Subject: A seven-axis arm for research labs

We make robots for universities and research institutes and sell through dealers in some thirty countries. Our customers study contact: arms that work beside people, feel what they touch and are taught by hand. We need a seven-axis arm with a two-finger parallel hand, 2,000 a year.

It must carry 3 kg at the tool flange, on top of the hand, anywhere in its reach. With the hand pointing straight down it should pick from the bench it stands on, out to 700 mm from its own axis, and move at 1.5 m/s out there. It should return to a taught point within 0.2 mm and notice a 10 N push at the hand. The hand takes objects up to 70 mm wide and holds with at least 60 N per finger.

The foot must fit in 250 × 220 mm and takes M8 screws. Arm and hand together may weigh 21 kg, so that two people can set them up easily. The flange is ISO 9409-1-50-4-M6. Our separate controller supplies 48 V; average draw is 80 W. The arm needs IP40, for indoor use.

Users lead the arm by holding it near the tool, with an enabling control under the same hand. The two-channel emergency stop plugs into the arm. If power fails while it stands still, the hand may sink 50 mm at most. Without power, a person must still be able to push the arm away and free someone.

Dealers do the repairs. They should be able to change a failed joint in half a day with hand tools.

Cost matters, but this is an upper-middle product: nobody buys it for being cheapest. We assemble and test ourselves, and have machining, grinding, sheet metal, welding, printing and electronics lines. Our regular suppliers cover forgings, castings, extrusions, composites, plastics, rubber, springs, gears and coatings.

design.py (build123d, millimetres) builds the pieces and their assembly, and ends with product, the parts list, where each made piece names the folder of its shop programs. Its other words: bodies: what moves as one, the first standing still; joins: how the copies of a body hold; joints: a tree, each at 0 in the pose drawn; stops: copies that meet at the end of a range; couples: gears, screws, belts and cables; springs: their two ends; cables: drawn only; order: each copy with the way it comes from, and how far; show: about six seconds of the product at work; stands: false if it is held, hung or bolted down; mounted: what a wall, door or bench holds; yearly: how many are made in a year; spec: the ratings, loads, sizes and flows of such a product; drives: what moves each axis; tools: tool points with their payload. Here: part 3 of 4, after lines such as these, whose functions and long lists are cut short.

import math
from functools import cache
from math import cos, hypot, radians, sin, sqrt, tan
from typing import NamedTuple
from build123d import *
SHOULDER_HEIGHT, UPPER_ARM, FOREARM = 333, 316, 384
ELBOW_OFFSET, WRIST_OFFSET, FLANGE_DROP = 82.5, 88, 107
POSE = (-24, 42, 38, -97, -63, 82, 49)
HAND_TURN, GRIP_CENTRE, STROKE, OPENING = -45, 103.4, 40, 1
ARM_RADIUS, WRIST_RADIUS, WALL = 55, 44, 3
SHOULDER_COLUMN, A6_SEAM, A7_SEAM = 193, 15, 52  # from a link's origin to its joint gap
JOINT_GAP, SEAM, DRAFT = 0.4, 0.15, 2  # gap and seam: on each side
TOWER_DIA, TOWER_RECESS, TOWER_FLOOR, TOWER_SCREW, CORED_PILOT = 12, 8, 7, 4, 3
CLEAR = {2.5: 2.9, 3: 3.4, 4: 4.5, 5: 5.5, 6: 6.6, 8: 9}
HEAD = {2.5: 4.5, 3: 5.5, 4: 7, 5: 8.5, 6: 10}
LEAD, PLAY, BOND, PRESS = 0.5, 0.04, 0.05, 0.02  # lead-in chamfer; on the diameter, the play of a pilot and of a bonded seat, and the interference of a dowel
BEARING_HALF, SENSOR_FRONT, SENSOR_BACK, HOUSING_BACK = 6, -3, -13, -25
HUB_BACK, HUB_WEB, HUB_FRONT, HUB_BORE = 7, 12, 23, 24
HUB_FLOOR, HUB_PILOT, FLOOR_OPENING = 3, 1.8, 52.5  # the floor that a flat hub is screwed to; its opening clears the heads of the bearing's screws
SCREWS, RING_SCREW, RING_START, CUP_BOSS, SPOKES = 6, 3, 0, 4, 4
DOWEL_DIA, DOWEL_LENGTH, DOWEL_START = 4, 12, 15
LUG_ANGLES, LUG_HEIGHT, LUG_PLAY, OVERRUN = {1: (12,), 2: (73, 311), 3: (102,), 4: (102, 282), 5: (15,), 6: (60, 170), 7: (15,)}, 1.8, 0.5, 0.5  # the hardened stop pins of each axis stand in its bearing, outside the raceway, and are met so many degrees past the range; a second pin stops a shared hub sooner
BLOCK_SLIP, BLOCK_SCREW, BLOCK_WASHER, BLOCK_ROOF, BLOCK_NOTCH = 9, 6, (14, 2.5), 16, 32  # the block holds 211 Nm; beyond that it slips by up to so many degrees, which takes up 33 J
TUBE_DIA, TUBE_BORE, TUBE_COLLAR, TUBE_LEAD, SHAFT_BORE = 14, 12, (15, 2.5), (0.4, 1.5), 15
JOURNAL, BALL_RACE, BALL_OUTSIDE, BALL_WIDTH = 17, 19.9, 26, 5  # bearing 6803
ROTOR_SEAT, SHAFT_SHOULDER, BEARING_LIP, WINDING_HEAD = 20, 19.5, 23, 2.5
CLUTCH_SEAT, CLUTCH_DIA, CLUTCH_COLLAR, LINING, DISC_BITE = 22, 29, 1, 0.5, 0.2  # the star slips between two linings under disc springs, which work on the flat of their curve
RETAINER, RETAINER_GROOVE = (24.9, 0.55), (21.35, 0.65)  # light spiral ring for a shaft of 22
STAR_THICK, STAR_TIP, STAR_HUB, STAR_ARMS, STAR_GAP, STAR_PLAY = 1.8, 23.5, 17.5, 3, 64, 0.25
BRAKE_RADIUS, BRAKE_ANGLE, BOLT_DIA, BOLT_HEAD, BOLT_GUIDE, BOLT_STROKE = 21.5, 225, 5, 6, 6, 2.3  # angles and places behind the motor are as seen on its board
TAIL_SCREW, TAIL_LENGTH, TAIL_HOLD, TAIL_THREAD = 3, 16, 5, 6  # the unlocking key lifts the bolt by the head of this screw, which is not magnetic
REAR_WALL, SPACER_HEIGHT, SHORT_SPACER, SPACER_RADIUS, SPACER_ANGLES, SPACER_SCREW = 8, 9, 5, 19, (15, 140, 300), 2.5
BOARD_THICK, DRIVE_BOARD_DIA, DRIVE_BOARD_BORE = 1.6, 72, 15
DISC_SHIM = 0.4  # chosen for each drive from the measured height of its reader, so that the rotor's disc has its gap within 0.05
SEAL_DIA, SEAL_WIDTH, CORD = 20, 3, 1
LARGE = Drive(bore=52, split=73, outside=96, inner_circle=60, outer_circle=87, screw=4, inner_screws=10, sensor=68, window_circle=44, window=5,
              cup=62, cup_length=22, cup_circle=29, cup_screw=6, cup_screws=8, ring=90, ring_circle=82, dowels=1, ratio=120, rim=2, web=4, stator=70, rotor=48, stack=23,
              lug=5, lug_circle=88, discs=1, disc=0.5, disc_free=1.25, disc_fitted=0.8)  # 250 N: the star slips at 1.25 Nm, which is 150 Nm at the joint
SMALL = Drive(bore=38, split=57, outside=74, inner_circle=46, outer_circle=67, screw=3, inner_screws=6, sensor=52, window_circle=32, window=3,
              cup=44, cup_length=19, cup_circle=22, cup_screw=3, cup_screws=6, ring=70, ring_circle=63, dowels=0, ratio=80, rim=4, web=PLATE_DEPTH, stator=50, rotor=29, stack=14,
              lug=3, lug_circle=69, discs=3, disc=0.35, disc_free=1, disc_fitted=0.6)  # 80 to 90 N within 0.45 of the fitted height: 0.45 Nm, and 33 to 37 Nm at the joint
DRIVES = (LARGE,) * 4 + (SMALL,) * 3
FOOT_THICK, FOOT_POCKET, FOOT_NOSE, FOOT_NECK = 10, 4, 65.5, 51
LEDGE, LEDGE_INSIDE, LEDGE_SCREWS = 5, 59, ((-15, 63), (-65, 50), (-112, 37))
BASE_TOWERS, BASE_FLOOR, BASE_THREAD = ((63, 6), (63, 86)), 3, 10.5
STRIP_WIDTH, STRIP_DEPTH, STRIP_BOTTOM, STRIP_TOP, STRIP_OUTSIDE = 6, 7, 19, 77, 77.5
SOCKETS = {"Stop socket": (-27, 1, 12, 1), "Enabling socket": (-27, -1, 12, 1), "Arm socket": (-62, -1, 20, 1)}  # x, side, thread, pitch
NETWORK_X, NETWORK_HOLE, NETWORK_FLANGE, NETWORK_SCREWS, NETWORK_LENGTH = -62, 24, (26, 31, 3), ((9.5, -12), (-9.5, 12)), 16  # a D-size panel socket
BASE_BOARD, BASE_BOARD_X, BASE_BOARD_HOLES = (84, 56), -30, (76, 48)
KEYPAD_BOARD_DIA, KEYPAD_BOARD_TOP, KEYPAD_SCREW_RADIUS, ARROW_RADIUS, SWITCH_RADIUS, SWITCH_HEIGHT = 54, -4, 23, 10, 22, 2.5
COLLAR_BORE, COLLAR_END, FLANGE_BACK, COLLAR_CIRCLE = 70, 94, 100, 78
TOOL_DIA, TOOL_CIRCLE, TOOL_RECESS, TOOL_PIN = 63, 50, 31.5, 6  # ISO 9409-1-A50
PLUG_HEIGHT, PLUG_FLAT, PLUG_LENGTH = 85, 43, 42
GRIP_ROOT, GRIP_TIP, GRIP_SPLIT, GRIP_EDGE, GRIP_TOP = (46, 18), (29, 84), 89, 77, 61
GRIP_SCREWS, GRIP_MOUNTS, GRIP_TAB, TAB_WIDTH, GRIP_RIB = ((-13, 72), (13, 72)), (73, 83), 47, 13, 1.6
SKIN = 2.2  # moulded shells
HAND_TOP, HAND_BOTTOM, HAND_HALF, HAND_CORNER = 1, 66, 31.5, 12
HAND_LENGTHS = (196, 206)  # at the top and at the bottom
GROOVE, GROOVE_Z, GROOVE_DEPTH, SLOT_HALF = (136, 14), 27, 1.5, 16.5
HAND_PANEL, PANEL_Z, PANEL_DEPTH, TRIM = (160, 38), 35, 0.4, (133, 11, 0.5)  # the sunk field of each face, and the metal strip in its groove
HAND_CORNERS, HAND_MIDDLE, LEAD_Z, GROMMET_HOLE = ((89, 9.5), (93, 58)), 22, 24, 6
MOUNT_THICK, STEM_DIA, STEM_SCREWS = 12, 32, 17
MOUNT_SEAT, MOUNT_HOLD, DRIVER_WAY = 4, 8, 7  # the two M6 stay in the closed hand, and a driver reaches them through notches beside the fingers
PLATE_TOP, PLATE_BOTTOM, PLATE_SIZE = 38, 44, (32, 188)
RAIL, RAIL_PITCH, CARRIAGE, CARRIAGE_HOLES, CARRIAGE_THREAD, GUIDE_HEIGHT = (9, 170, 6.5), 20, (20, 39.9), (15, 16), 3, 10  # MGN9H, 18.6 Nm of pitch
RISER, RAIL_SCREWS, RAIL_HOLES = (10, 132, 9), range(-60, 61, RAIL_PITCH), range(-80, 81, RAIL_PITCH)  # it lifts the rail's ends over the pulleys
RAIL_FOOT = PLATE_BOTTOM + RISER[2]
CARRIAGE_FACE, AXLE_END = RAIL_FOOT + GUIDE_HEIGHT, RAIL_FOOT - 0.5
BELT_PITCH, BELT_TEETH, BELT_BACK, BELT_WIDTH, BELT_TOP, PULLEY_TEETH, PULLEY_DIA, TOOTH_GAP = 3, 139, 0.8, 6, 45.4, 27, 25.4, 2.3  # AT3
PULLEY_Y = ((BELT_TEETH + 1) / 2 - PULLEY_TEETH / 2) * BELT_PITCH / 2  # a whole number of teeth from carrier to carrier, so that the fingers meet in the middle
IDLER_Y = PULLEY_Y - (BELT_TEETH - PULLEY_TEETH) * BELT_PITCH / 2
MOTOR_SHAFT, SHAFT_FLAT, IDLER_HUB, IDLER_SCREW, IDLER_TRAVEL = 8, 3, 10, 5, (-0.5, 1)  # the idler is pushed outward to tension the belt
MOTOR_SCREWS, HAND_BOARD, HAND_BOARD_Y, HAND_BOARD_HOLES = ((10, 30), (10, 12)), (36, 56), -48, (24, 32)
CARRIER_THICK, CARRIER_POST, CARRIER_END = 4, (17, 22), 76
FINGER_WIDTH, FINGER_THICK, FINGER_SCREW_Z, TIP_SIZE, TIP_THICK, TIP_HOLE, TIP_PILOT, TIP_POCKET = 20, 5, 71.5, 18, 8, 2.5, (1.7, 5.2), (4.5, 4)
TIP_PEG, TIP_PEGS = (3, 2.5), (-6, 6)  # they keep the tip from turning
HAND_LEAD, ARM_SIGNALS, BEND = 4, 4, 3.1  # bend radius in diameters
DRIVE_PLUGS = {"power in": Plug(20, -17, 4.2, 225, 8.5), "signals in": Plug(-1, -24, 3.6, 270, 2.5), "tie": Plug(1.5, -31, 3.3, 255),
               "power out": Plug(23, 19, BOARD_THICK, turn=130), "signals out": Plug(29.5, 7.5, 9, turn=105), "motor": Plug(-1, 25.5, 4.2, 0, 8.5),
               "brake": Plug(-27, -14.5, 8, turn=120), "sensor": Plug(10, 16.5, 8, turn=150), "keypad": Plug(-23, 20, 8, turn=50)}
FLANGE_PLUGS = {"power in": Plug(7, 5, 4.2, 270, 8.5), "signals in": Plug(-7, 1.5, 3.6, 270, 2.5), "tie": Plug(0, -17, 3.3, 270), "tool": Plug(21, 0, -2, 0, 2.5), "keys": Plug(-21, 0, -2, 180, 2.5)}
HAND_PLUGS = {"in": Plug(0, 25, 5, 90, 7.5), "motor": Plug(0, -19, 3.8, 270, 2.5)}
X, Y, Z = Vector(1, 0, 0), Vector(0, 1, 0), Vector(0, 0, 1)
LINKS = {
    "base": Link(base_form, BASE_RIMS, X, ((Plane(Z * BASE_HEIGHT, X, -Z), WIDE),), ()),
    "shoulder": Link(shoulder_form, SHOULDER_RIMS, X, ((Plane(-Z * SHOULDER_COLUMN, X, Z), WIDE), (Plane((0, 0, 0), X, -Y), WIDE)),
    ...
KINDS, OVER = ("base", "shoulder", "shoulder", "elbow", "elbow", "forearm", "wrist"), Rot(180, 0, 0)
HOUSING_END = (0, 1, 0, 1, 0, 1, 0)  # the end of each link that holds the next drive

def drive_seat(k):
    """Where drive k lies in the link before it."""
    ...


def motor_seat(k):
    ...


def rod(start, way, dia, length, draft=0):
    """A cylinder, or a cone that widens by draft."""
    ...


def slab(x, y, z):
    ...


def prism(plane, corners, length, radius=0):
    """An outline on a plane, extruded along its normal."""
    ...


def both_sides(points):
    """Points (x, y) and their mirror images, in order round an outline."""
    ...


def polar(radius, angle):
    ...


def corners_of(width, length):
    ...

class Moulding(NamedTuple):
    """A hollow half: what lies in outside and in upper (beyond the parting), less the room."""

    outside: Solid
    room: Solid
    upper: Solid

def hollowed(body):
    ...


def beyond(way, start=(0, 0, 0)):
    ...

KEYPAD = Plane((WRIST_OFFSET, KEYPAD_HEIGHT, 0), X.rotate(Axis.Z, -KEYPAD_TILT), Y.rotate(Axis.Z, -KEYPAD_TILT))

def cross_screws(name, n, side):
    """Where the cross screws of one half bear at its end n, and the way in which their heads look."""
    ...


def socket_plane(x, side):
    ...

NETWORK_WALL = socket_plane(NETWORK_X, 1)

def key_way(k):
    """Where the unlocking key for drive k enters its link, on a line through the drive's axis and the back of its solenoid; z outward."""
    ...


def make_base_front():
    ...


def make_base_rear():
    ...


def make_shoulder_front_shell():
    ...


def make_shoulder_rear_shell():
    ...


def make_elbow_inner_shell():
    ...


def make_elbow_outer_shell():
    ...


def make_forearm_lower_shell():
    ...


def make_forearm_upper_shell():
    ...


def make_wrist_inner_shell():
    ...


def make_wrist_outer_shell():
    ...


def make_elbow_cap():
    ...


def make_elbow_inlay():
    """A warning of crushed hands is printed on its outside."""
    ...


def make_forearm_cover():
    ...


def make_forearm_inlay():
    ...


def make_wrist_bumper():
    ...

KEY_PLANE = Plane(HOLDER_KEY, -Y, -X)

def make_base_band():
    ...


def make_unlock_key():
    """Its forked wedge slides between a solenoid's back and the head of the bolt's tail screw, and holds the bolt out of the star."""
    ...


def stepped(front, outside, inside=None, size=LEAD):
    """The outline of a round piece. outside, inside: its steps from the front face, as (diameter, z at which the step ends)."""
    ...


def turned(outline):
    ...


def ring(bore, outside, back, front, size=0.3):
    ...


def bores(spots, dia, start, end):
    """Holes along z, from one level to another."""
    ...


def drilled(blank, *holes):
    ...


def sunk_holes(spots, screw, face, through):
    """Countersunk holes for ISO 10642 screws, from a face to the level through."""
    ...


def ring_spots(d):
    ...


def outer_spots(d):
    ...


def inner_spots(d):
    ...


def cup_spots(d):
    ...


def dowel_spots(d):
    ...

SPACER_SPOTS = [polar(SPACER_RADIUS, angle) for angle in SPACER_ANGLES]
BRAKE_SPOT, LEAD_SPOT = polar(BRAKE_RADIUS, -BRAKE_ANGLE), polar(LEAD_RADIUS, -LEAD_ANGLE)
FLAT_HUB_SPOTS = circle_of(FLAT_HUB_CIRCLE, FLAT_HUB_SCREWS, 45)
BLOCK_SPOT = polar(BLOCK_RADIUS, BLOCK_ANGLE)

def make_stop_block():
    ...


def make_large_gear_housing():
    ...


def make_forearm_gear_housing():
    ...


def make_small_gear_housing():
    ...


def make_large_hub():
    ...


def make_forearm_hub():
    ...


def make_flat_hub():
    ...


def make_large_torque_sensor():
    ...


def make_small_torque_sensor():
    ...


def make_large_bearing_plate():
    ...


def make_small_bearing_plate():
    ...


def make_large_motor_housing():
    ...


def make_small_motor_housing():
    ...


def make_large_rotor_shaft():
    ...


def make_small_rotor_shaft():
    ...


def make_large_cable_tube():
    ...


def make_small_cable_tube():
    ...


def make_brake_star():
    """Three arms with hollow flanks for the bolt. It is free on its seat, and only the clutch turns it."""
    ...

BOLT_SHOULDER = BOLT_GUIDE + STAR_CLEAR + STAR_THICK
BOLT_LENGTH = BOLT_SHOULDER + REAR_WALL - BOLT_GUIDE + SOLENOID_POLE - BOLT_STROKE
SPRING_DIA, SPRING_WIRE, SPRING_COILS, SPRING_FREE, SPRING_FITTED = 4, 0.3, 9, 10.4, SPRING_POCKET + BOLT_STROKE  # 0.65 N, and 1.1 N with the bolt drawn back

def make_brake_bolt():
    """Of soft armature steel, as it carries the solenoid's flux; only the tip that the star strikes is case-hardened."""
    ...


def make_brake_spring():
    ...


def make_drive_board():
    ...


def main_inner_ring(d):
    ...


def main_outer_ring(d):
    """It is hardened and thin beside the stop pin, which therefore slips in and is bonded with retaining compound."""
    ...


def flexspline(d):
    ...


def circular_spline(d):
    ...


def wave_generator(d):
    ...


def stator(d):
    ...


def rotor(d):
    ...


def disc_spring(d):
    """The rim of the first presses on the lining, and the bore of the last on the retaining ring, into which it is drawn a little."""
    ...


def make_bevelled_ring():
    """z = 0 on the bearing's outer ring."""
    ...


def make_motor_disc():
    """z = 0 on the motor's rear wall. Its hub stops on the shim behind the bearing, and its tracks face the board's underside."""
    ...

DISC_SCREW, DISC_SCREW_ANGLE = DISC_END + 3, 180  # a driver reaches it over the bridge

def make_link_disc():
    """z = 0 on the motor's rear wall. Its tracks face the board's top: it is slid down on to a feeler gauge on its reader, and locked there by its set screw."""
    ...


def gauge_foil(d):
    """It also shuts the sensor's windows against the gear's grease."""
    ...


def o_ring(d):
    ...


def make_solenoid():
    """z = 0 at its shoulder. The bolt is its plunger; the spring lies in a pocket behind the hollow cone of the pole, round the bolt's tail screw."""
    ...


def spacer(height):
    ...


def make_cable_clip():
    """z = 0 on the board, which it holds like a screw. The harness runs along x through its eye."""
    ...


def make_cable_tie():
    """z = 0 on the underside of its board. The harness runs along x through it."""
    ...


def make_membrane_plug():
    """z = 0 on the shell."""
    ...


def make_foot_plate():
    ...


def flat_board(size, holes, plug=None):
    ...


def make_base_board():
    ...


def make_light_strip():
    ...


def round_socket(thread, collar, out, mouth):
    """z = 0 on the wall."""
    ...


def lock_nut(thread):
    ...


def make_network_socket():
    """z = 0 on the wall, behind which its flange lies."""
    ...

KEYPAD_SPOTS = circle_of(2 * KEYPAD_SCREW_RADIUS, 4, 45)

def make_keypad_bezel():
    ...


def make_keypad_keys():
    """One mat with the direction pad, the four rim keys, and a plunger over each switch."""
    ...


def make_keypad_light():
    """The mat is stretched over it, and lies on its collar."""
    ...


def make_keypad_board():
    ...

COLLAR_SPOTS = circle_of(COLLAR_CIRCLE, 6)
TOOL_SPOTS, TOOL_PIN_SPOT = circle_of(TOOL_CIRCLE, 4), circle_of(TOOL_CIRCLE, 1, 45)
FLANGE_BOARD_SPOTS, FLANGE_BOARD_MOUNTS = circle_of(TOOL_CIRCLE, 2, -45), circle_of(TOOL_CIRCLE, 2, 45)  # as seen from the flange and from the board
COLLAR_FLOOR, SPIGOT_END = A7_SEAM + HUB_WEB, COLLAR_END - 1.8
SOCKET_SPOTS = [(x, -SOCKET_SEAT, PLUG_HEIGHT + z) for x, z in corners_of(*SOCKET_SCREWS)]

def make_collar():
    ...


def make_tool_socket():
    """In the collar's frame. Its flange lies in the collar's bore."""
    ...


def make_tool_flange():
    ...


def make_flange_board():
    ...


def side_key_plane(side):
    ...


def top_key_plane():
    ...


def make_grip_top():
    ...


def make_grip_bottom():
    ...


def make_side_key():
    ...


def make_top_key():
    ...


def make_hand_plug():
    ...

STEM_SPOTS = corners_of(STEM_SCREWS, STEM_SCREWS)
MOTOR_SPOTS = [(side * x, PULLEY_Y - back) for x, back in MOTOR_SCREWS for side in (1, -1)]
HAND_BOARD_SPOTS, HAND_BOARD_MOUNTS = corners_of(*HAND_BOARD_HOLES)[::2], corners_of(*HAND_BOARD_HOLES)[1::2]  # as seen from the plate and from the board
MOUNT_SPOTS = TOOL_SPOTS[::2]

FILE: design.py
MOUNT_OUTLINE = stepped(PLATE_TOP, [(STEM_DIA, MOUNT_THICK), (TOOL_DIA, 0), (TOOL_RECESS - PLAY, -3)], [(14, -3)])
CORNER_SPOTS = [(side * y, z) for y, z in HAND_CORNERS for side in (1, -1)]
HAND_SCREW_Z, HAND_SCREW_X = (PLATE_TOP + PLATE_BOTTOM) / 2, PLATE_SIZE[0] / 2 + 3
CARRIAGE_LENGTH, CARRIER_LENGTH = (0.5, CARRIAGE[1] + 0.5), (3.5, 32.5)
SLOT_END = CARRIER_LENGTH[1] + STROKE
PULLEY_PITCH, BELT_MIDDLE = PULLEY_TEETH * BELT_PITCH / math.pi, BELT_TOP + BELT_WIDTH / 2
GROMMET_Y = SKIN / 2 - (HAND_LENGTHS[0] + (HAND_LENGTHS[1] - HAND_LENGTHS[0]) * (LEAD_Z - HAND_TOP) / (HAND_BOTTOM - HAND_TOP)) / 2


def hand_block(side, inset, start):
    plane = Plane((side * start, 0, 0), Y * side, X * side)
    top, bottom = (length / 2 - inset for length in HAND_LENGTHS)
    with BuildPart() as block:
        with BuildSketch(plane) as outline:
            Polygon((-top, HAND_TOP + inset), (top, HAND_TOP + inset), (bottom, HAND_BOTTOM - inset), (-bottom, HAND_BOTTOM - inset), align=None)
            fillet(outline.vertices(), HAND_CORNER - inset)
        extrude(amount=HAND_HALF - inset - start, taper=1.5)
        fillet(block.faces().sort_by(Axis(plane.origin, plane.z_dir))[-1].edges(), 9 - inset)
    return block.part.solid()


def hand_groove(side, grow):
    with BuildPart() as groove:
        with BuildSketch(Plane((side * (HAND_HALF + 1), 0, GROOVE_Z), Y * side, X * side)):
            RectangleRounded(GROOVE[0] + 2 * grow, GROOVE[1] + 2 * grow, 4 + grow)
        extrude(amount=-GROOVE_DEPTH - 1 - grow, taper=25)
    return groove.part.solid()


def hand_panel(side):
    with BuildPart() as panel:
        with BuildSketch(Plane((side * (HAND_HALF + PANEL_DEPTH), 0, PANEL_Z), Y * side, X * side)):
            RectangleRounded(*HAND_PANEL, 6)
        extrude(amount=-2 * PANEL_DEPTH, taper=60)
    return panel.part.solid()


def make_hand_trim():
    with BuildPart() as trim:
        with BuildSketch():
            RectangleRounded(*TRIM[:2], 2.5)
        extrude(amount=TRIM[2])
    return trim.part


@cache
def hand_shell_body(side):
    """The rear half (side -1) has the recesses of the corner screws, the front half their bosses."""
    way = X * side
    inner, outer, half = (TOOL_CIRCLE - DRIVER_WAY) / 2 * side, (TOOL_CIRCLE + DRIVER_WAY) / 2 * side, DRIVER_WAY / 2
    notch = prism(Plane.XY.offset(HAND_BOTTOM - 6), both_sides(((inner, half), (inner + 20 * side, half + 0.5))), 10, 1)
    recesses, bosses = [hand_groove(side, 0).fuse(hand_panel(side)), notch], [hand_groove(side, SKIN).cut(slab((0, outer), (-half, half), (0, HAND_BOTTOM)))]
    for y in (HAND_MIDDLE, -HAND_MIDDLE):
        spot = Vector(0, y, HAND_SCREW_Z)
        bosses.append(rod(spot + way * PLATE_SIZE[0] / 2, way, 9, 20, 1))
        recesses.append(rod(spot + way * HAND_SCREW_X, way, 6, 20, 1).fuse(rod(spot + way * (HAND_SCREW_X - 4), way, CLEAR[3], 5)))
    for y, z in CORNER_SPOTS:
        spot = Vector(0, y, z)
        if side < 0:
            web = [rod(spot + Vector(0, math.copysign(2.4, y), 3.2), way, 9, 35, 0.6)] if z > GROOVE_Z else []  # ties it into the corner
            bosses += [rod(spot, way, 8.4, 35, 0.6), *web]
            recesses.append(rod(spot + way * 2.5, way, 5.8, 35, 0.6).fuse(rod(spot - way, way, 3.2, 4)))
        else:
            bosses.append(rod(spot, way, 5.6, 35, 0.6).cut(rod(spot + way * 18, -way, 2.1, 19, 0.5)))
    slot = slab((-3 * side, SLOT_HALF * side), (-SLOT_END, SLOT_END), (HAND_BOTTOM - 6, HAND_BOTTOM + 2))
    mouth = rod(-Z, Z, TOOL_DIA + 0.6, MOUNT_THICK + 1.3).fuse(slab((0, 40 * side), (-TOOL_DIA / 4 - 1, TOOL_DIA / 4 + 1), (-1, MOUNT_THICK + 0.3)),
                                                                  slab((0, 40 * side), (-HEAD[6] / 2 - 0.5, HEAD[6] / 2 + 0.5), (-1, MOUNT_SEAT + MOUNT_HOLD + 6.3)))
    openings = [mouth, slot, rod((0, -HAND_LENGTHS[0] / 2 + 4, LEAD_Z), -Y, GROMMET_HOLE, 10)]
    return Moulding(hand_block(side, 0, -1).cut(*recesses), hand_block(side, SKIN, -2).cut(*bosses).fuse(*openings), beyond(way))


def make_hand_front_shell():
    return hollowed(hand_shell_body(1))


def make_hand_rear_shell():
    return hollowed(hand_shell_body(-1))


def make_grommet():
    """z = 0 in the middle of the wall. The two shells squeeze it on to the lead."""
    groove, flange = SKIN / 2 + 0.3, GROMMET_HOLE + 3
    return turned(stepped(groove + 1, [(flange, groove), (GROMMET_HOLE + 0.4, -groove), (flange, -groove - 1)], [(HAND_LEAD, -groove - 1)], 0.4))


def make_hand_mount():
    return drilled(turned(MOUNT_OUTLINE), bores(MOUNT_SPOTS, CLEAR[6], 0, MOUNT_THICK), bores(MOUNT_SPOTS, 11, MOUNT_THICK, MOUNT_SEAT),
                   bores(TOOL_PIN_SPOT, TOOL_PIN - PRESS, 0, MOUNT_THICK), bores(STEM_SPOTS, 4, PLATE_TOP, PLATE_TOP - 8))


def hand_plate_outline():
    with BuildSketch() as outline:
        RectangleRounded(*PLATE_SIZE, 6)
    return outline.sketch


def idler_slot():
    with BuildSketch() as slot, Locations((0, IDLER_Y - sum(IDLER_TRAVEL) / 2)):
        SlotCenterToCenter(IDLER_TRAVEL[1] - IDLER_TRAVEL[0], CLEAR[IDLER_SCREW], rotation=90)
    return slot.sketch


def make_hand_plate():
    outline, through = hand_plate_outline() - idler_slot(), (PLATE_TOP, PLATE_BOTTOM)
    with BuildPart() as plate:
        extrude(outline.moved(Pos(0, 0, PLATE_TOP)), PLATE_BOTTOM - PLATE_TOP, dir=Z)
    edge_threads = [rod((x, y, HAND_SCREW_Z), X * -x, 3, 6) for x, y in corners_of(PLATE_SIZE[0], 2 * HAND_MIDDLE)]
    return drilled(plate.part, sunk_holes(STEM_SPOTS, 4, *through[::-1]), sunk_holes(MOTOR_SPOTS, 3, *through[::-1]), bores([(0, y) for y in RAIL_SCREWS], 3, *through),
                   bores([(0, PULLEY_Y)], MOTOR_SHAFT + 2, *through), bores([(x, y + HAND_BOARD_Y) for x, y in HAND_BOARD_SPOTS], SPACER_SCREW, *through), edge_threads)


def make_hand_board():
    return flat_board(HAND_BOARD, HAND_BOARD_MOUNTS, HAND_PLUGS["in"])


CARRIER_BOTTOM = CARRIAGE_FACE + CARRIER_THICK
BELT_SLOT, SLOT_FLOOR = (PULLEY_DIA / 2, PULLEY_DIA / 2 + BELT_BACK), BELT_TOP + BELT_WIDTH + 0.5
CARRIER_SIDES, CARRIER_JAW = (-11, 16), 10.3
CARRIAGE_SPOTS = [(x, y + sum(CARRIAGE_LENGTH) / 2) for x, y in corners_of(*CARRIAGE_HOLES)]
TOOTH_SPOTS = [(BELT_SLOT[0] - 0.4, n * BELT_PITCH) for n in range(2, 11)]
FINGER_SPOTS = (-5, 5)


def make_finger_carrier():
    """Screwed to a carriage. One run of the belt lies in its slot, with nine teeth in the gaps beside it, and its post carries the finger."""
    with BuildPart() as carrier:
        add(slab(CARRIER_SIDES, CARRIER_LENGTH, (CARRIAGE_FACE, CARRIER_BOTTOM)))
        add(slab((CARRIER_JAW, CARRIER_SIDES[1]), CARRIER_LENGTH, (BELT_TOP, CARRIAGE_FACE)))
        add(slab(BELT_SLOT, CARRIER_LENGTH, (BELT_TOP, SLOT_FLOOR)), mode=Mode.SUBTRACT)
        add(bores(TOOTH_SPOTS, TOOTH_GAP, BELT_TOP, SLOT_FLOOR), mode=Mode.SUBTRACT)
        add(slab((-FINGER_WIDTH / 2, FINGER_WIDTH / 2), CARRIER_POST, (CARRIER_BOTTOM, CARRIER_END)))
    return drilled(carrier.part, sunk_holes(CARRIAGE_SPOTS, 3, CARRIER_BOTTOM, CARRIAGE_FACE), [rod((x, CARRIER_POST[0], FINGER_SCREW_Z), Y, 3, 7) for x in FINGER_SPOTS])


def finger_outline():
    """In y and z."""
    root, tip, start, end = CARRIER_POST[1], TIP_THICK, CARRIER_BOTTOM, GRIP_CENTRE + TIP_SIZE / 2
    knee, wrist = CARRIER_END + 2, GRIP_CENTRE - TIP_SIZE / 2 - 2
    with BuildSketch() as outline:
        Polygon((root, start), (root + FINGER_THICK, start), (root + FINGER_THICK, knee + 3), (tip + FINGER_THICK, wrist + 4), (tip + FINGER_THICK, end), (tip, end), (tip, wrist), (root, knee), align=None)
        fillet(outline.vertices().filter_by(lambda v: start < v.Y < end), 4)
    return outline.sketch


def make_finger():
    outline = Plane.YZ.offset(-FINGER_WIDTH / 2) * finger_outline()
    with BuildPart() as finger:
        extrude(outline, FINGER_WIDTH, dir=X)
    face = CARRIER_POST[1] + FINGER_THICK
    return drilled(finger.part, [rod((x, face, FINGER_SCREW_Z), -Y, CLEAR[3], FINGER_THICK) for x in FINGER_SPOTS], [rod((x, face, FINGER_SCREW_Z), -Y, 6, 3.2) for x in FINGER_SPOTS],
                   rod((0, TIP_THICK, GRIP_CENTRE), Y, TIP_HOLE, FINGER_THICK), [rod((x, TIP_THICK, GRIP_CENTRE), Y, TIP_PEG[0], FINGER_THICK) for x in TIP_PEGS])


def tip_cores():
    """The pilot of its screw, and four pockets that keep the wall even."""
    pockets = [rod((x, y, TIP_POCKET[1]), -Z, TIP_POCKET[0], TIP_POCKET[1], 2) for x, y in corners_of(TIP_SIZE / 2, TIP_SIZE / 2)]
    return [rod((0, 0, 0), Z, *TIP_PILOT), *pockets]


def make_fingertip():
    """z = 0 on the finger; its face is grooved crosswise."""
    with BuildPart() as tip:
        with BuildSketch():
            RectangleRounded(TIP_SIZE, TIP_SIZE, 2)
        extrude(amount=TIP_THICK, taper=2)
        for plane in (Plane.XZ, Plane.YZ):
            with BuildSketch(plane):
                Polygon((0, TIP_THICK - 1.2), (2.2, TIP_THICK + 1), (-2.2, TIP_THICK + 1), align=None)
            extrude(amount=TIP_SIZE, both=True, mode=Mode.SUBTRACT)
        add(tip_cores(), mode=Mode.SUBTRACT)
        add([rod((x, 0, 0), -Z, TIP_PEG[0] - BOND, TIP_PEG[1], -DRAFT) for x in TIP_PEGS])
    return tip.part


def bar_along_y(size, foot):
    return slab((-size[0] / 2, size[0] / 2), (-size[1] / 2, size[1] / 2), (foot, foot + size[2]))


def make_rail_riser():
    return drilled(bar_along_y(RISER, PLATE_BOTTOM), bores([(0, y) for y in RAIL_SCREWS], CLEAR[3], PLATE_BOTTOM, RAIL_FOOT))


def make_rail():
    spots, top = [(0, y) for y in RAIL_HOLES], RAIL_FOOT + RAIL[2]
    return drilled(bar_along_y(RAIL, RAIL_FOOT), bores(spots, 3.5, RAIL_FOOT, top), bores(spots, 6, top, top - 3.5))


def make_carriage():
    block = slab((-CARRIAGE[0] / 2, CARRIAGE[0] / 2), CARRIAGE_LENGTH, (RAIL_FOOT + 2, CARRIAGE_FACE))
    return drilled(block, bar_along_y((RAIL[0] + 0.06, RAIL[1], RAIL[2] + 0.03), RAIL_FOOT), bores(CARRIAGE_SPOTS, 3, CARRIAGE_FACE, CARRIAGE_FACE - CARRIAGE_THREAD))


def make_gearmotor():
    with BuildPart() as motor:
        add(slab((-16, 16), (PULLEY_Y - 36, PULLEY_Y + 10), (PLATE_TOP - 22, PLATE_TOP)))
        fillet(motor.edges().filter_by(Axis.Z), 4)
        add(rod((0, PULLEY_Y - 36, PLATE_TOP - 12.5), -Y, 24, 30))
    return drilled(motor.part, bores(MOTOR_SPOTS, 3, PLATE_TOP, PLATE_TOP - 6), bores([(0, PULLEY_Y)], MOTOR_SHAFT + 0.06, PLATE_TOP, PLATE_TOP - 12))


def flat_shaft(grow=0):
    """The gearmotor's shaft, with its flat."""
    return rod(Z * (PLATE_TOP - 12), Z, MOTOR_SHAFT + grow, AXLE_END - PLATE_TOP + 12).cut(slab((SHAFT_FLAT + grow / 2, 9), (-9, 9), (PLATE_BOTTOM + 0.4, 60)))


def make_pulley():
    top, bottom, rim = BELT_TOP - 0.2, BELT_TOP + BELT_WIDTH + 0.2, PULLEY_DIA + 2 * BELT_BACK
    blank = turned(stepped(bottom + 0.8, [(rim, bottom), (PULLEY_DIA, top), (rim, top - 0.8)], size=0.2))
    return drilled(blank, flat_shaft(PLAY), rod(Z * BELT_MIDDLE, X, 4, rim))


def make_idler():
    """Without flanges, so that the belt slides on over it."""
    return ring(IDLER_HUB + 0.06, PULLEY_DIA, BELT_TOP - 1, BELT_TOP + BELT_WIDTH + 1)


def make_idler_hub():
    return ring(IDLER_SCREW, IDLER_HUB, PLATE_BOTTOM, AXLE_END)


def make_belt():
    with BuildPart() as belt:
        with BuildSketch(Plane.XY.offset(BELT_TOP)), Locations((0, (PULLEY_Y + IDLER_Y) / 2)):
            SlotCenterToCenter(PULLEY_Y - IDLER_Y, PULLEY_DIA + 2 * BELT_BACK, rotation=90)
            SlotCenterToCenter(PULLEY_Y - IDLER_Y, PULLEY_DIA, rotation=90, mode=Mode.SUBTRACT)
        extrude(amount=BELT_WIDTH)
    return belt.part


def link_frames():
    frames = [Rot(0, 0, 180)]
    steps = ((0, SHOULDER_HEIGHT, 0), (0, 0, -90), (0, UPPER_ARM, 90), (ELBOW_OFFSET, 0, 90), (-ELBOW_OFFSET, FOREARM, -90), (0, 0, 90), (WRIST_OFFSET, 0, 90))
    for (across, along, twist), angle in zip(steps, POSE):
        frames.append(frames[-1] * Rot(twist, 0, 0) * Pos(across, 0, along) * Rot(0, 0, angle))
    return frames


FRAMES = link_frames()
COLLAR = FRAMES[7] * Rot(0, 0, HAND_TURN)
HAND = COLLAR * Pos(0, 0, FLANGE_DROP)
SHELLS = [FRAMES[0], FRAMES[1], FRAMES[2] * Rot(-90, 0, 0), FRAMES[3], FRAMES[4] * Rot(90, 0, 0) * Pos(-ELBOW_OFFSET, 0, 0), FRAMES[5], FRAMES[6]]
HOUSINGS, MOTORS = ({k: SHELLS[k - 1] * seat(k) for k in range(1, 8)} for seat in (drive_seat, motor_seat))
OUTPUTS = {k: SHELLS[k] * LINKS[KINDS[k]].ends[1 - HOUSING_END[k]][0].location for k in range(1, 6)} | {6: FRAMES[6] * Pos(0, 0, -A6_SEAM), 7: COLLAR * Pos(0, 0, A7_SEAM)}
KEYS = FRAMES[6] * KEYPAD.location
BOARD_FEET = {k: MOTORS[k] * Pos(0, 0, DRIVES[k - 1].wall_back) * OVER for k in MOTORS}  # where the spacers of each board stand
BOARD_FEET |= {"base": FRAMES[0] * Pos(BASE_BOARD_X, 0, FOOT_THICK - FOOT_POCKET), "flange": COLLAR * Pos(0, 0, SPIGOT_END) * OVER, "hand": HAND * Pos(0, HAND_BOARD_Y, PLATE_TOP) * OVER}
BOARDS = {name: feet * Pos(0, 0, SHORT_SPACER if name in MOTORS else SPACER_HEIGHT) for name, feet in BOARD_FEET.items()}

PLACES, CLUTCHES, BODIES = {}, {}, {f"link {k}": [] for k in range(8)}
JOINS, COUPLES, DRIVEN, SPRINGS, STOPS, ORDER = [], [], [], [], [], []


def put(piece, body, place):
    """Notes one more copy of a piece, and gives its name."""
    PLACES.setdefault(piece, []).append(place)
    BODIES.setdefault(body, []).append(name := f"{piece}-{len(PLACES[piece])}")
    return name


def spot(frame, point=(0, 0, 0)):
    return [round(v, 3) for v in (frame * Pos(*point)).position]


def heading(frame, way):
    return [round(v, 6) for v in ((frame * Pos(*way)).position - frame.position).normalized()]


def step(names, frame=None, way=Z, travel=120):
    names = [names] if isinstance(names, str) else list(names)
    return {"put": names, "from": heading(frame, way), "travel": travel} if frame else {"put": names}


def screws(piece, body, frame, seats, way=Z, travel=70):
    """Screws that bear at the seats, with their heads toward way: their step of the order."""
    return step([put(piece, body, frame * Plane(seat, z_dir=way).location) for seat in seats], frame, way, travel)


def at(spots, z):
    return [(x, y, z) for x, y in spots]


def add_board(piece, body, frame, spots):
    """A board on spacers that stand on z = 0 of the frame."""
    spacers = screws("Spacer", body, frame, at(spots, 0))
    board = step(put(piece, body, frame * Pos(0, 0, SPACER_HEIGHT)), frame, Z, 40)
    return [spacers, board, screws("Screw M2.5x6", body, frame, at(spots, SPACER_HEIGHT + BOARD_THICK))]


def add_tie(board, body, frame, tie):
    """It lashes the harness to a board, in front of its plugs."""
    strap = put("Cable tie", body, frame * Pos(tie.x, tie.y) * Rot(0, 0, tie.heading))
    JOINS.append([strap, board, "tie"])
    return {"put": [strap], "in_place": "tied"}


def add_drive_board(k):
    """The board, the link's encoder disc over it, and the holds of the harness."""
    feet, frame, body = BOARD_FEET[k], BOARDS[k], f"link {k - 1}"
    spacers, board = screws("Short spacer", body, feet, at(SPACER_SPOTS, 0)), put("Drive board", body, frame)
    clip = put("Cable clip", body, frame * Pos(*SPACER_SPOTS[0], BOARD_THICK) * Rot(0, 0, SPACER_ANGLES[0]))
    wall = feet * OVER * Rot(0, 0, -DISC_SCREW_ANGLE)
    return [spacers, step(board, frame, Z, 40), screws("Screw M2.5x5", body, frame, at(SPACER_SPOTS[1:], BOARD_THICK)), step(clip, frame, Z, 30),
            step(put("Link encoder disc", f"link {k}", wall), frame, Z, 40), screws("Set screw M3x3", f"link {k}", wall, [(TUBE_DIA / 2 + 3, 0, DISC_SCREW)], X, 40), add_tie(board, body, frame, DRIVE_PLUGS["tie"])]

def add_drive(k):
    """Drive k as a cartridge: its copies, joins, gearing and order."""
    d, fixed, clocked, moving = DRIVES[k - 1], HOUSINGS[k], MOTORS[k], OUTPUTS[k]
    size, before, after, spinning = "Large" if d is LARGE else "Small", f"link {k - 1}", f"link {k}", f"A{k} rotor"
    still = lambda piece, z=0, place=(0, 0), frame=fixed: put(piece, before, frame * Pos(*place, z))
    spins = lambda piece, z=0: put(piece, spinning, clocked * Pos(0, 0, z))
    turns = lambda piece, z=0: put(piece, after, moving * Pos(0, 0, z))
    front, back = (lambda *names: step(names, fixed, Z)), (lambda *names: step(names, fixed, -Z))

    sensor, tube, foil, cup = (turns(f"{size} {piece}") for piece in ("torque sensor", "cable tube", "gauge foil", "flexspline"))
    sensing = [step(sensor), back(tube), front(foil), back(cup), screws(f"Screw M{d.cup_screw}x12", after, moving, at(cup_spots(d), SENSOR_BACK - CUP_BOSS), -Z)]

    shaft, magnets, retainer = spins(f"{size} rotor shaft"), spins(f"{size} rotor"), spins("Retaining ring", d.retainer_back)
    star, lining = put("Brake star", f"A{k} star", clocked * Pos(0, 0, d.star_back)), spins("Clutch lining", d.star_back + STAR_THICK)
    discs = [put(f"{size} disc spring", spinning, clocked * Pos(0, 0, d.star_back + STAR_THICK + LINING + (n + n % 2) * d.disc_drawn) * Rot(180 * (n % 2), 0, 0)) for n in range(d.discs)]
    clutch = [spins("Clutch lining", d.star_back - LINING), star, lining, *discs]
    CLUTCHES[k] = [lining, star]
    bearings = [(spins("Rotor bearing inner ring", z), still("Rotor bearing outer ring", z)) for z in (d.plate_back, d.wall_back)]
    spindle = [step(shaft), *map(front, clutch), {"put": [retainer], "in_place": "wound"}, front(magnets), front(*bearings[0])]

    case, coils, plate = still(f"{size} motor housing", frame=clocked), still(f"{size} stator"), still(f"{size} bearing plate")
    generator, lip, disc = spins(f"{size} wave generator"), spins("Lip seal", HOUSING_BACK - 0.5 - SEAL_WIDTH), spins("Motor encoder disc", d.wall_back)
    tip = d.wall_front - BOLT_GUIDE + BOLT_SHOULDER  # without power the bolt stands between the star's arms
    heel = tip - BOLT_LENGTH
    bolt, solenoid = put("Brake bolt", f"A{k} bolt", clocked * Pos(*BRAKE_SPOT, tip)), still("Brake solenoid", d.wall_back, BRAKE_SPOT, clocked)
    spring = still("Brake spring", heel - SPRING_FITTED, BRAKE_SPOT, clocked)
    tail = screws(f"Sunk screw M{TAIL_SCREW}x{TAIL_LENGTH}", f"A{k} bolt", clocked, [(*BRAKE_SPOT, heel + TAIL_HOLD - TAIL_LENGTH)], -Z)
    SPRINGS.append({"copy": spring, "from": [before, spot(clocked, (*BRAKE_SPOT, heel - SPRING_FITTED))], "to": [f"A{k} bolt", spot(clocked, (*BRAKE_SPOT, heel))]})
    STOPS.extend({"joint": f"A{k} brake", "at": lift, "between": [bolt, other]} for lift, other in ((0, case), (BOLT_STROKE, solenoid)))
    motor = [step(case), front(*bearings[1]), {"put": [still("Bevelled ring", d.journal_front)], "in_place": "opened"}, {"group": f"spindle {k}", "steps": spindle}, front(f"@spindle {k}"), front(coils),
             front(plate), front(generator), front(lip), back(spins("Encoder shim", d.wall_back - DISC_SHIM)), back(disc), back(bolt), back(spring), back(solenoid), tail]

    housing, output = still("Forearm gear housing" if k == 5 else f"{size} gear housing"), turns({5: "Forearm hub", 6: "Flat hub", 7: "Flat hub"}.get(k, "Large hub"))
    dowels = [still(f"Dowel pin {DOWEL_DIA}x{DOWEL_LENGTH}", HOUSING_BACK - DOWEL_LENGTH / 2, place) for place in dowel_spots(d)]
    outer = still(f"{size} bearing outer ring")
    lugs = [still(f"Dowel pin {d.lug}x{DOWEL_LENGTH}", HUB_BACK + LUG_HEIGHT - DOWEL_LENGTH, polar(d.lug_circle / 2, angle)) for angle in LUG_ANGLES[k]]
    if lugs and d is LARGE:
        washer = put("Stop washer", after, moving * Pos(*BLOCK_SPOT, BLOCK_ROOF))
        clamp = screws(f"Screw M{BLOCK_SCREW}x12", after, moving, [(*BLOCK_SPOT, BLOCK_ROOF + BLOCK_WASHER[1])])
        ORDER.append({"group": f"hub {k}", "steps": [step(output), back(turns("Stop block")), front(washer), clamp]})
        output = f"@hub {k}"
    ORDER.append({"group": f"drive {k}", "steps": [
        step(housing), front(outer, turns(f"{size} bearing inner ring")), screws(f"Screw M{d.screw}x16", before, fixed, at(outer_spots(d), BEARING_HALF - 4)), *map(front, lugs),
        {"group": f"sensor {k}", "steps": sensing}, back(f"@sensor {k}"), front(output), screws(f"Screw M{d.screw}x25", after, moving, at(inner_spots(d), HUB_WEB)),
        *map(back, dowels), back(still(f"{size} O-ring", HOUSING_BACK + 0.4 * CORD)), back(still(f"{size} circular spline")),
        {"group": f"motor {k}", "steps": motor}, back(f"@motor {k}"), screws(f"Screw M3x{25 if d is LARGE else 20}", before, fixed, at(ring_spots(d), d.plate_back), -Z), *add_drive_board(k)]})
    JOINS.extend([*([a, b, "glue"] for a, b in ((foil, sensor), (magnets, shaft), (disc, shaft), (coils, case), (solenoid, case), *((pin, outer) for pin in lugs))),
                  *([a, b, "press"] for a, b in ((tube, sensor), (generator, shaft), (lip, generator), (bearings[0][0], shaft), (bearings[1][0], shaft), *((pin, housing) for pin in dowels)))])
    COUPLES.append({"follows": spinning, "drive": f"A{k}", "ratio": -d.ratio, "between": [generator, cup], "unit": True})
    DRIVEN.append({"joint": f"A{k}", "by": [coils, magnets], "brake": True} | ({"rated": 87, "peak": 100, "speed": 150} if d is LARGE else {"rated": 12, "peak": 16, "speed": 301}))


def flange_screws(k, end, side):
    flange = LINKS[KINDS[k]].ends[end][1]
    return [screws(f"Screw M{flange.screw}x{flange.length}", f"link {k}", SHELLS[k], [seat], out, 45) for seat, out in cross_screws(KINDS[k], end, side)]


def tower_screws(k, side):
    way = LINKS[KINDS[k]].pull * side
    return screws("Screw M4x14", f"link {k}", SHELLS[k], [Vector(tower) + way * TOWER_FLOOR for tower in LINKS[KINDS[k]].towers], way, 60)


def add_membrane(k, body, frame, shell):
    """It shuts the way of the unlocking key to a drive like drive k, until the key pierces it."""
    wall = frame * key_way(k).location
    plug = put("Membrane plug", body, wall)
    JOINS.append([plug, shell, "press"])
    ORDER.append(step(plug, wall, Z, 15))


def add_base():
    frame, body = FRAMES[0], "link 0"
    plate, rear, front, band = (put(piece, body, frame) for piece in ("Foot plate", "Base rear", "Base front", "Base band"))
    strips = [put("Light strip", body, frame * Pos(SEAM + STRIP_WIDTH / 2, side * (STRIP_OUTSIDE - STRIP_DEPTH / 2), (STRIP_TOP + STRIP_BOTTOM) / 2) * Rot(0, 0, 90 - 90 * side)) for side in (1, -1)]
    sockets = []
    for piece, (x, side, thread, _) in SOCKETS.items():
        wall = frame * socket_plane(x, side).location
        sockets += [screws(piece, body, wall, [(0, 0, 0)]), screws(f"Lock nut M{thread}", body, wall, [(0, 0, -WALL)], -Z, 15)]
    wall = frame * NETWORK_WALL.location
    sockets += [step(put("Network socket", body, wall), wall, -Z, 12), screws("Button screw M3x6", body, wall, at(NETWORK_SCREWS, 0))]
    board = add_board("Base board", body, BOARD_FEET["base"], corners_of(*BASE_BOARD_HOLES))
    ORDER.extend([step(plate), *board, step(rear, frame, Z, 150), screws("Sunk screw M5x16", body, frame, at(both_sides(LEDGE_SCREWS), 0), -Z), *sockets])
    add_drive(1)
    ORDER.extend([step("@drive 1", frame, X, 150), *flange_screws(0, 0, -1), step(front, frame, X, 150), *flange_screws(0, 0, 1), step(strips[0], frame, Y, 20), step(strips[1], frame, -Y, 20),
                  screws("Screw M4x12", body, frame, [(BASE_FLOOR, side * y, z) for y, z in BASE_TOWERS for side in (1, -1)], X), step(band, frame, Z, 90)])
    # the band is stretched over both halves, and is pushed up to reach the screws under it
    key = put("Unlock key", body, frame * KEY_PLANE.location)
    ORDER.append(step(key, frame, Y, 90))
    JOINS.extend([[band, front, "clamp"], [band, rear, "clamp"], [key, band, "press"], *([strip, front, "glue"] for strip in strips)])
    add_membrane(1, body, frame, rear)


def add_link(k, first, second, side, head_side):
    """The first shell (on side) is screwed to the hub below, the next drive is laid in, and the second shell closes the link."""
    frame, body, link = SHELLS[k], f"link {k}", LINKS[KINDS[k]]
    housing_end, hub_end = HOUSING_END[k], 1 - HOUSING_END[k]
    first, second = put(first, body, frame), put(second, body, frame)
    across = [(link.pull - end.z_dir * link.pull.dot(end.z_dir)).normalized() * side for end, _ in link.ends]
    sideways = [[13 * v for v in heading(frame, across[hub_end])], [130 * v for v in heading(frame, link.ends[hub_end][0].z_dir)]]  # the shoulder's is lowered beside the hub, and then pushed on to its tongue
    ORDER.extend([{"put": [first], "path": sideways} if KINDS[k] == "shoulder" else step(first, frame, across[hub_end], 130), *flange_screws(k, hub_end, side)])
    add_drive(k + 1)
    ORDER.extend([step(f"@drive {k + 1}", frame, -across[housing_end], 130), *flange_screws(k, housing_end, side), step(second, frame, link.pull * -side, 130),
                  *flange_screws(k, hub_end, -side), *flange_screws(k, housing_end, -side), tower_screws(k, head_side)])
    return first, second


def add_cover(cover, inlay, k, shells):
    """The inlay is glued into the rubber. Both are pulled off by hand to reach the screws under them."""
    cover, inlay = (put(piece, f"link {k}", SHELLS[k]) for piece in (cover, inlay))
    JOINS.extend([[inlay, cover, "glue"], *([cover, under, "snap"] for under in shells)])
    ORDER.extend(step(name, SHELLS[k], Y, 80) for name in (cover, inlay))


def add_wrist():
    frame, body = SHELLS[6], "link 6"
    inner, outer = put("Wrist inner shell", body, frame), put("Wrist outer shell", body, frame)
    ORDER.extend([step(inner, frame, Z, 90), screws("Screw M4x8", body, frame, at(FLAT_HUB_SPOTS, -SEAM))])
    add_drive(7)
    ORDER.extend([step("@drive 7", frame, Z, 120), *flange_screws(6, 0, -1), step(outer, frame, Z, 120), *flange_screws(6, 0, 1), tower_screws(6, -1)])
    bumper = put("Wrist bumper", body, frame)
    bezel, keys, light = (put(piece, body, KEYS) for piece in ("Keypad bezel", "Keypad keys", "Keypad light"))
    underside = KEYPAD_BOARD_TOP - BOARD_THICK
    keypad = [step(bezel), step(keys, KEYS, -Z), step(light, KEYS, -Z), step(put("Keypad board", body, KEYS * Pos(0, 0, underside)), KEYS, -Z), screws("Tapping screw 2.2x6.5", body, KEYS, at(KEYPAD_SPOTS, underside), -Z)]
    ORDER.extend([step(bumper, frame, Z, 80), {"group": "keypad", "steps": keypad}, step("@keypad", KEYS, Z, 50)])
    JOINS.extend([[bumper, outer, "glue"], [bezel, inner, "glue"], [light, keys, "press"]])  # the keypad is taped to one shell only, and peels off as a whole


def add_collar():
    frame, body = COLLAR, "link 7"
    one = lambda piece, place=Location(): put(piece, body, frame * place)
    plug_seat = Plane((0, -PLUG_FLAT, PLUG_HEIGHT), z_dir=-Y)
    bottom, top, top_key = one("Grip bottom"), one("Grip top"), one("Top key", top_key_plane().location)
    side_keys = [one("Side key", side_key_plane(side).location) for side in (1, -1)]
    ORDER.extend([step(one("Collar"), frame, Z, 60), screws("Screw M4x8", body, frame, at(FLAT_HUB_SPOTS, COLLAR_FLOOR + HUB_FLOOR)), step(one("Tool socket"), frame, Y, 30),
                  screws("Screw M2.5x10", body, frame, SOCKET_SPOTS, -Y),
                  {"group": "flange", "steps": [step(one("Tool flange")), *add_board("Flange board", body, BOARD_FEET["flange"], FLANGE_BOARD_MOUNTS), add_tie("Flange board-1", body, BOARDS["flange"], FLANGE_PLUGS["tie"])]},
                  step("@flange", frame, Z, 40), screws("Screw M3x8", body, frame, at(COLLAR_SPOTS, FLANGE_BACK - 3.2)),
                  step(bottom, frame, Y, 80), screws("Screw M3x10", body, frame, [(0, GRIP_TAB + 0.1, z) for z in GRIP_MOUNTS], Y),
                  {"put": [top], "path": [[22 * v for v in heading(frame, -Z)], [80 * v for v in heading(frame, Y)]]}, screws("Tapping screw 2.9x9.5", body, frame, at(GRIP_SCREWS, GRIP_SPLIT + 2.5)),
                  *(step(key, frame, side_key_plane(side).z_dir, 30) for key, side in zip(side_keys, (1, -1))), step(top_key, frame, top_key_plane().z_dir, 20)])
    JOINS.extend([[top_key, top, "glue"], *([key, bottom, "glue"] for key in side_keys)])
    return plug_seat


def add_hand(plug_seat):
    frame, body = HAND, "link 7"
    one = lambda piece, place=Location(), on=body: put(piece, on, frame * place)
    down, up = (lambda *names: step(names, frame, Z)), (lambda *names: step(names, frame, -Z))
    mount, pin, motor, belt = one("Hand mount"), one("Dowel pin 6x12", Pos(*TOOL_PIN_SPOT[0], -6)), one("Gearmotor"), one("Belt")
    shaft, driver = (one(piece, Pos(0, PULLEY_Y, 0), "pulley") for piece in ("Gearmotor shaft", "Pulley"))
    idler, axle = one("Idler", Pos(0, IDLER_Y, 0), "idler"), one("Idler hub", Pos(0, IDLER_Y, 0))
    slides = {f"finger {n + 1}": Rot(0, 0, 180 * n) * Pos(0, OPENING, 0) for n in range(2)}
    carriages = [one("Carriage", place, finger) for finger, place in slides.items()]
    apart = {carriage: [(CARRIAGE[1] + 3) * v for v in heading(frame, way)] for carriage, way in zip(carriages, (Y, -Y))}
    rail_screws = lambda places: screws("Screw M3x16", body, frame, [(0, y, RAIL_FOOT + RAIL[2] - 3.5) for y in places])
    steps = [step(one("Hand plate")), up(motor, shaft), screws("Sunk screw M3x10", body, frame, at(MOTOR_SPOTS, PLATE_BOTTOM)),
             *add_board("Hand board", body, BOARD_FEET["hand"], HAND_BOARD_MOUNTS),
             up(mount), screws("Sunk screw M4x12", body, frame, at(STEM_SPOTS, PLATE_BOTTOM)), up(pin),
             down(driver), screws("Set screw M4x8", "pulley", frame, [(SHAFT_FLAT + 8, PULLEY_Y, BELT_MIDDLE)], X),
             down(idler, axle), up(one("Washer", Pos(0, IDLER_Y, PLATE_TOP - 1))), screws(f"Screw M{IDLER_SCREW}x14", body, frame, [(0, IDLER_Y, PLATE_TOP - 1)], -Z),
             {"put": [belt], "in_place": "wound"},  # it is looped round the pulley and slid over the slackened idler
             down(one("Rail riser")), down(one("Rail"), *carriages), rail_screws(y for y in RAIL_SCREWS if abs(y) > CARRIAGE[1] + 3), rail_screws(y for y in RAIL_SCREWS if abs(y) < CARRIAGE[1] + 3) | {"aside": apart}]
    for finger, place in slides.items():
        here = frame * place
        tip = put("Fingertip", finger, here * Plane((0, TIP_THICK, GRIP_CENTRE), X, -Y).location)
        tipped = [step(one("Finger", place, finger)), step(tip, here, -Y, 20), screws("Tapping screw 2.2x9.5", finger, here, [(0, TIP_THICK + FINGER_THICK, GRIP_CENTRE)], Y)]
        steps += [down(one("Finger carrier", place, finger)), screws("Sunk screw M3x6", finger, here, at(CARRIAGE_SPOTS, CARRIER_BOTTOM)), {"group": finger, "steps": tipped}, step(f"@{finger}", here, Y),
                  screws("Screw M3x6", finger, here, [(x, CARRIER_POST[1] + FINGER_THICK - 3.2, FINGER_SCREW_Z) for x in FINGER_SPOTS], Y)]
    front, rear = ([step(one(piece), frame, X * side, 60), screws("Screw M3x8", body, frame, [(side * HAND_SCREW_X, y, HAND_SCREW_Z) for y in (HAND_MIDDLE, -HAND_MIDDLE)], X * side)]
                   for piece, side in (("Hand front shell", 1), ("Hand rear shell", -1)))
    grommet, plug = one("Grommet", Plane((0, GROMMET_Y, LEAD_Z), z_dir=Y).location), put("Hand plug", body, COLLAR * plug_seat.location)
    steps += [screws(f"Screw M6x{MOUNT_SEAT + MOUNT_HOLD}", body, frame, at(MOUNT_SPOTS, MOUNT_SEAT)), *front, step(grommet, frame, -X, 30), *rear,
              screws("Tapping screw 2.9x9.5", body, frame, [(-2.5, y, z) for y, z in CORNER_SPOTS], -X)]
    for piece, side in (("Hand front shell", 1), ("Hand rear shell", -1)):
        trim = one("Hand trim", Plane((side * (HAND_HALF - GROOVE_DEPTH), 0, GROOVE_Z), Y, X * side).location)
        steps.append(step(trim, frame, X * side, 20))
        JOINS.append([trim, f"{piece}-1", "glue"])
    ORDER.extend([{"group": "hand", "steps": steps}, step("@hand", frame, Z, 60), step(plug, frame, -Y, 40)])  # the hand goes on closed, and its two captive screws are then driven home
    JOINS.append([pin, mount, "press"])
    DRIVEN.append({"joint": "grip", "by": [motor, shaft], "rated": 70, "peak": 140, "speed": 50})
    STOPS.extend([{"joint": "grip", "at": -OPENING, "between": ["Fingertip-1", "Fingertip-2"]}, {"joint": "grip", "at": STROKE - OPENING, "between": ["Finger carrier-1", "Hand front shell-1"]}])
    COUPLES.extend([{"follows": "pulley", "drive": "grip", "ratio": math.degrees(2 / PULLEY_PITCH), "between": [driver, "Finger carrier-1"], "belt": belt},
                    {"follows": "second finger", "drive": "pulley", "ratio": radians(PULLEY_PITCH / 2), "between": ["Finger carrier-2", driver], "belt": belt},
                    {"follows": "idler", "drive": "pulley", "between": [idler, driver], "belt": belt}])


add_base()
for shoulder in (1, 2):
    add_membrane(2, f"link {shoulder}", SHELLS[shoulder], add_link(shoulder, "Shoulder front shell", "Shoulder rear shell", 1, 1)[1])
for elbow in (3, 4):
    add_cover("Elbow cap", "Elbow inlay", elbow, add_link(elbow, "Elbow inner shell", "Elbow outer shell", 1, -1))
add_cover("Forearm cover", "Forearm inlay", 5, add_link(5, "Forearm upper shell", "Forearm lower shell", -1, 1))
add_wrist()
add_hand(add_collar())


def copies(piece, shape):
    return [place * shape for place in PLACES[piece]]


if __name__ == "__main__":
    assembly = Compound(children=[
        *copies("Foot plate", make_foot_plate()),  # Foot plate
        *copies("Base rear", make_base_rear()),  # Base rear
        *copies("Base front", make_base_front()),  # Base front
        *copies("Base band", make_base_band()),  # Base band
        *copies("Unlock key", make_unlock_key()),  # Unlock key
        *copies("Membrane plug", make_membrane_plug()),  # Membrane plug
        *copies("Light strip", make_light_strip()),  # Light strip
        *copies("Stop socket", round_socket(12, 17, 13, 9)),  # Stop socket
        *copies("Lock nut M12", lock_nut(12)),  # Lock nut M12
        *copies("Network socket", make_network_socket()),  # Network socket
        *copies("Lock nut M20", lock_nut(20)),  # Lock nut M20
        *copies("Enabling socket", round_socket(12, 17, 13, 9)),  # Enabling socket
        *copies("Arm socket", round_socket(20, 27, 20, 20)),  # Arm socket
        *copies("Spacer", spacer(SPACER_HEIGHT)),  # Spacer
        *copies("Short spacer", spacer(SHORT_SPACER)),  # Short spacer
        *copies("Cable clip", make_cable_clip()),  # Cable clip
        *copies("Cable tie", make_cable_tie()),  # Cable tie
        *copies("Base board", make_base_board()),  # Base board
        *copies("Large torque sensor", make_large_torque_sensor()),  # Large torque sensor
        *copies("Large cable tube", make_large_cable_tube()),  # Large cable tube
        *copies("Large gauge foil", gauge_foil(LARGE)),  # Large gauge foil
        *copies("Large flexspline", flexspline(LARGE)),  # Large flexspline
        *copies("Large rotor shaft", make_large_rotor_shaft()),  # Large rotor shaft
        *copies("Large rotor", rotor(LARGE)),  # Large rotor
        *copies("Brake star", make_brake_star()),  # Brake star
        *copies("Clutch lining", ring(CLUTCH_SEAT + 0.1, CLUTCH_DIA, 0, LINING, 0)),  # Clutch lining
        *copies("Large disc spring", disc_spring(LARGE)),  # Large disc spring
        *copies("Small disc spring", disc_spring(SMALL)),  # Small disc spring
        *copies("Retaining ring", ring(RETAINER_GROOVE[0], RETAINER[0], 0, RETAINER[1], 0)),  # Retaining ring
        *copies("Rotor bearing inner ring", ring(JOURNAL, BALL_RACE, 0, BALL_WIDTH)),  # Rotor bearing inner ring
        *copies("Rotor bearing outer ring", ring(BALL_RACE + 0.1, BALL_OUTSIDE, 0, BALL_WIDTH)),  # Rotor bearing outer ring
        *copies("Large motor housing", make_large_motor_housing()),  # Large motor housing
        *copies("Large stator", stator(LARGE)),  # Large stator
        *copies("Large bearing plate", make_large_bearing_plate()),  # Large bearing plate
        *copies("Large wave generator", wave_generator(LARGE)),  # Large wave generator
        *copies("Lip seal", ring(TUBE_DIA, SEAL_DIA + 0.2, 0, SEAL_WIDTH)),  # Lip seal
        *copies("Motor encoder disc", make_motor_disc()),  # Motor encoder disc
        *copies("Brake bolt", make_brake_bolt()),  # Brake bolt
        *copies("Brake solenoid", make_solenoid()),  # Brake solenoid
        *copies("Brake spring", make_brake_spring()),  # Brake spring
        *copies("Bevelled ring", make_bevelled_ring()),  # Bevelled ring
        *copies("Encoder shim", ring(JOURNAL + 0.1, SHAFT_SHOULDER, 0, DISC_SHIM, 0)),  # Encoder shim
        *copies("Stop block", make_stop_block()),  # Stop block
        *copies("Stop washer", ring(BLOCK_SCREW + 0.2, BLOCK_WASHER[0], 0, BLOCK_WASHER[1])),  # Stop washer
        *copies("Dowel pin 5x12", ring(0, LARGE.lug, 0, DOWEL_LENGTH, 0.3)),  # Dowel pin 5x12
        *copies("Large gear housing", make_large_gear_housing()),  # Large gear housing
        *copies("Large hub", make_large_hub()),  # Large hub
        *copies("Dowel pin 4x12", ring(0, DOWEL_DIA, 0, DOWEL_LENGTH, 0.4)),  # Dowel pin 4x12
        *copies("Link encoder disc", make_link_disc()),  # Link encoder disc
        *copies("Dowel pin 3x12", ring(0, SMALL.lug, 0, DOWEL_LENGTH, 0.3)),  # Dowel pin 3x12
        *copies("Large bearing outer ring", main_outer_ring(LARGE)),  # Large bearing outer ring
        *copies("Large bearing inner ring", main_inner_ring(LARGE)),  # Large bearing inner ring
        *copies("Large O-ring", o_ring(LARGE)),  # Large O-ring
        *copies("Large circular spline", circular_spline(LARGE)),  # Large circular spline
        *copies("Drive board", make_drive_board()),  # Drive board
        *copies("Shoulder rear shell", make_shoulder_rear_shell()),  # Shoulder rear shell
        *copies("Shoulder front shell", make_shoulder_front_shell()),  # Shoulder front shell
        *copies("Elbow inner shell", make_elbow_inner_shell()),  # Elbow inner shell
        *copies("Elbow outer shell", make_elbow_outer_shell()),  # Elbow outer shell
        *copies("Elbow cap", make_elbow_cap()),  # Elbow cap
        *copies("Elbow inlay", make_elbow_inlay()),  # Elbow inlay
        *copies("Small torque sensor", make_small_torque_sensor()),  # Small torque sensor
        *copies("Small cable tube", make_small_cable_tube()),  # Small cable tube
        *copies("Small gauge foil", gauge_foil(SMALL)),  # Small gauge foil
        *copies("Small flexspline", flexspline(SMALL)),  # Small flexspline
        *copies("Small rotor shaft", make_small_rotor_shaft()),  # Small rotor shaft
        *copies("Small rotor", rotor(SMALL)),  # Small rotor
        *copies("Small motor housing", make_small_motor_housing()),  # Small motor housing
        *copies("Small stator", stator(SMALL)),  # Small stator
        *copies("Small bearing plate", make_small_bearing_plate()),  # Small bearing plate
        *copies("Small wave generator", wave_generator(SMALL)),  # Small wave generator

        *copies("Forearm gear housing", make_forearm_gear_housing()),  # Forearm gear housing
        *copies("Forearm hub", make_forearm_hub()),  # Forearm hub
        *copies("Small bearing outer ring", main_outer_ring(SMALL)),  # Small bearing outer ring
        *copies("Small bearing inner ring", main_inner_ring(SMALL)),  # Small bearing inner ring
        *copies("Small O-ring", o_ring(SMALL)),  # Small O-ring
        *copies("Small circular spline", circular_spline(SMALL)),  # Small circular spline
        *copies("Forearm upper shell", make_forearm_upper_shell()),  # Forearm upper shell
        *copies("Forearm lower shell", make_forearm_lower_shell()),  # Forearm lower shell
        *copies("Small gear housing", make_small_gear_housing()),  # Small gear housing
        *copies("Flat hub", make_flat_hub()),  # Flat hub
        *copies("Forearm cover", make_forearm_cover()),  # Forearm cover
        *copies("Forearm inlay", make_forearm_inlay()),  # Forearm inlay
        *copies("Wrist inner shell", make_wrist_inner_shell()),  # Wrist inner shell
        *copies("Wrist outer shell", make_wrist_outer_shell()),  # Wrist outer shell
        *copies("Wrist bumper", make_wrist_bumper()),  # Wrist bumper
        *copies("Keypad bezel", make_keypad_bezel()),  # Keypad bezel
        *copies("Keypad keys", make_keypad_keys()),  # Keypad keys
        *copies("Keypad light", make_keypad_light()),  # Keypad light
        *copies("Keypad board", make_keypad_board()),  # Keypad board
        *copies("Grip bottom", make_grip_bottom()),  # Grip bottom
        *copies("Grip top", make_grip_top()),  # Grip top
        *copies("Top key", make_top_key()),  # Top key
        *copies("Side key", make_side_key()),  # Side key
        *copies("Collar", make_collar()),  # Collar
        *copies("Tool socket", make_tool_socket()),  # Tool socket
        *copies("Tool flange", make_tool_flange()),  # Tool flange
        *copies("Flange board", make_flange_board()),  # Flange board
        *copies("Hand mount", make_hand_mount()),  # Hand mount
        *copies("Dowel pin 6x12", ring(0, TOOL_PIN, 0, DOWEL_LENGTH, 0.6)),  # Dowel pin 6x12
        *copies("Gearmotor", make_gearmotor()),  # Gearmotor
        *copies("Belt", make_belt()),  # Belt
        *copies("Gearmotor shaft", flat_shaft()),  # Gearmotor shaft
        *copies("Pulley", make_pulley()),  # Pulley
        *copies("Idler", make_idler()),  # Idler
        *copies("Idler hub", make_idler_hub()),  # Idler hub
        *copies("Carriage", make_carriage()),  # Carriage
        *copies("Hand plate", make_hand_plate()),  # Hand plate
        *copies("Hand board", make_hand_board()),  # Hand board
        *copies("Rail riser", make_rail_riser()),  # Rail riser
        *copies("Rail", make_rail()),  # Rail
        *copies("Washer", ring(5.3, 10, 0, 1, 0)),  # Washer
        *copies("Fingertip", make_fingertip()),  # Fingertip
        *copies("Finger carrier", make_finger_carrier()),  # Finger carrier
        *copies("Finger", make_finger()),  # Finger
        *copies("Hand plug", make_hand_plug()),  # Hand plug
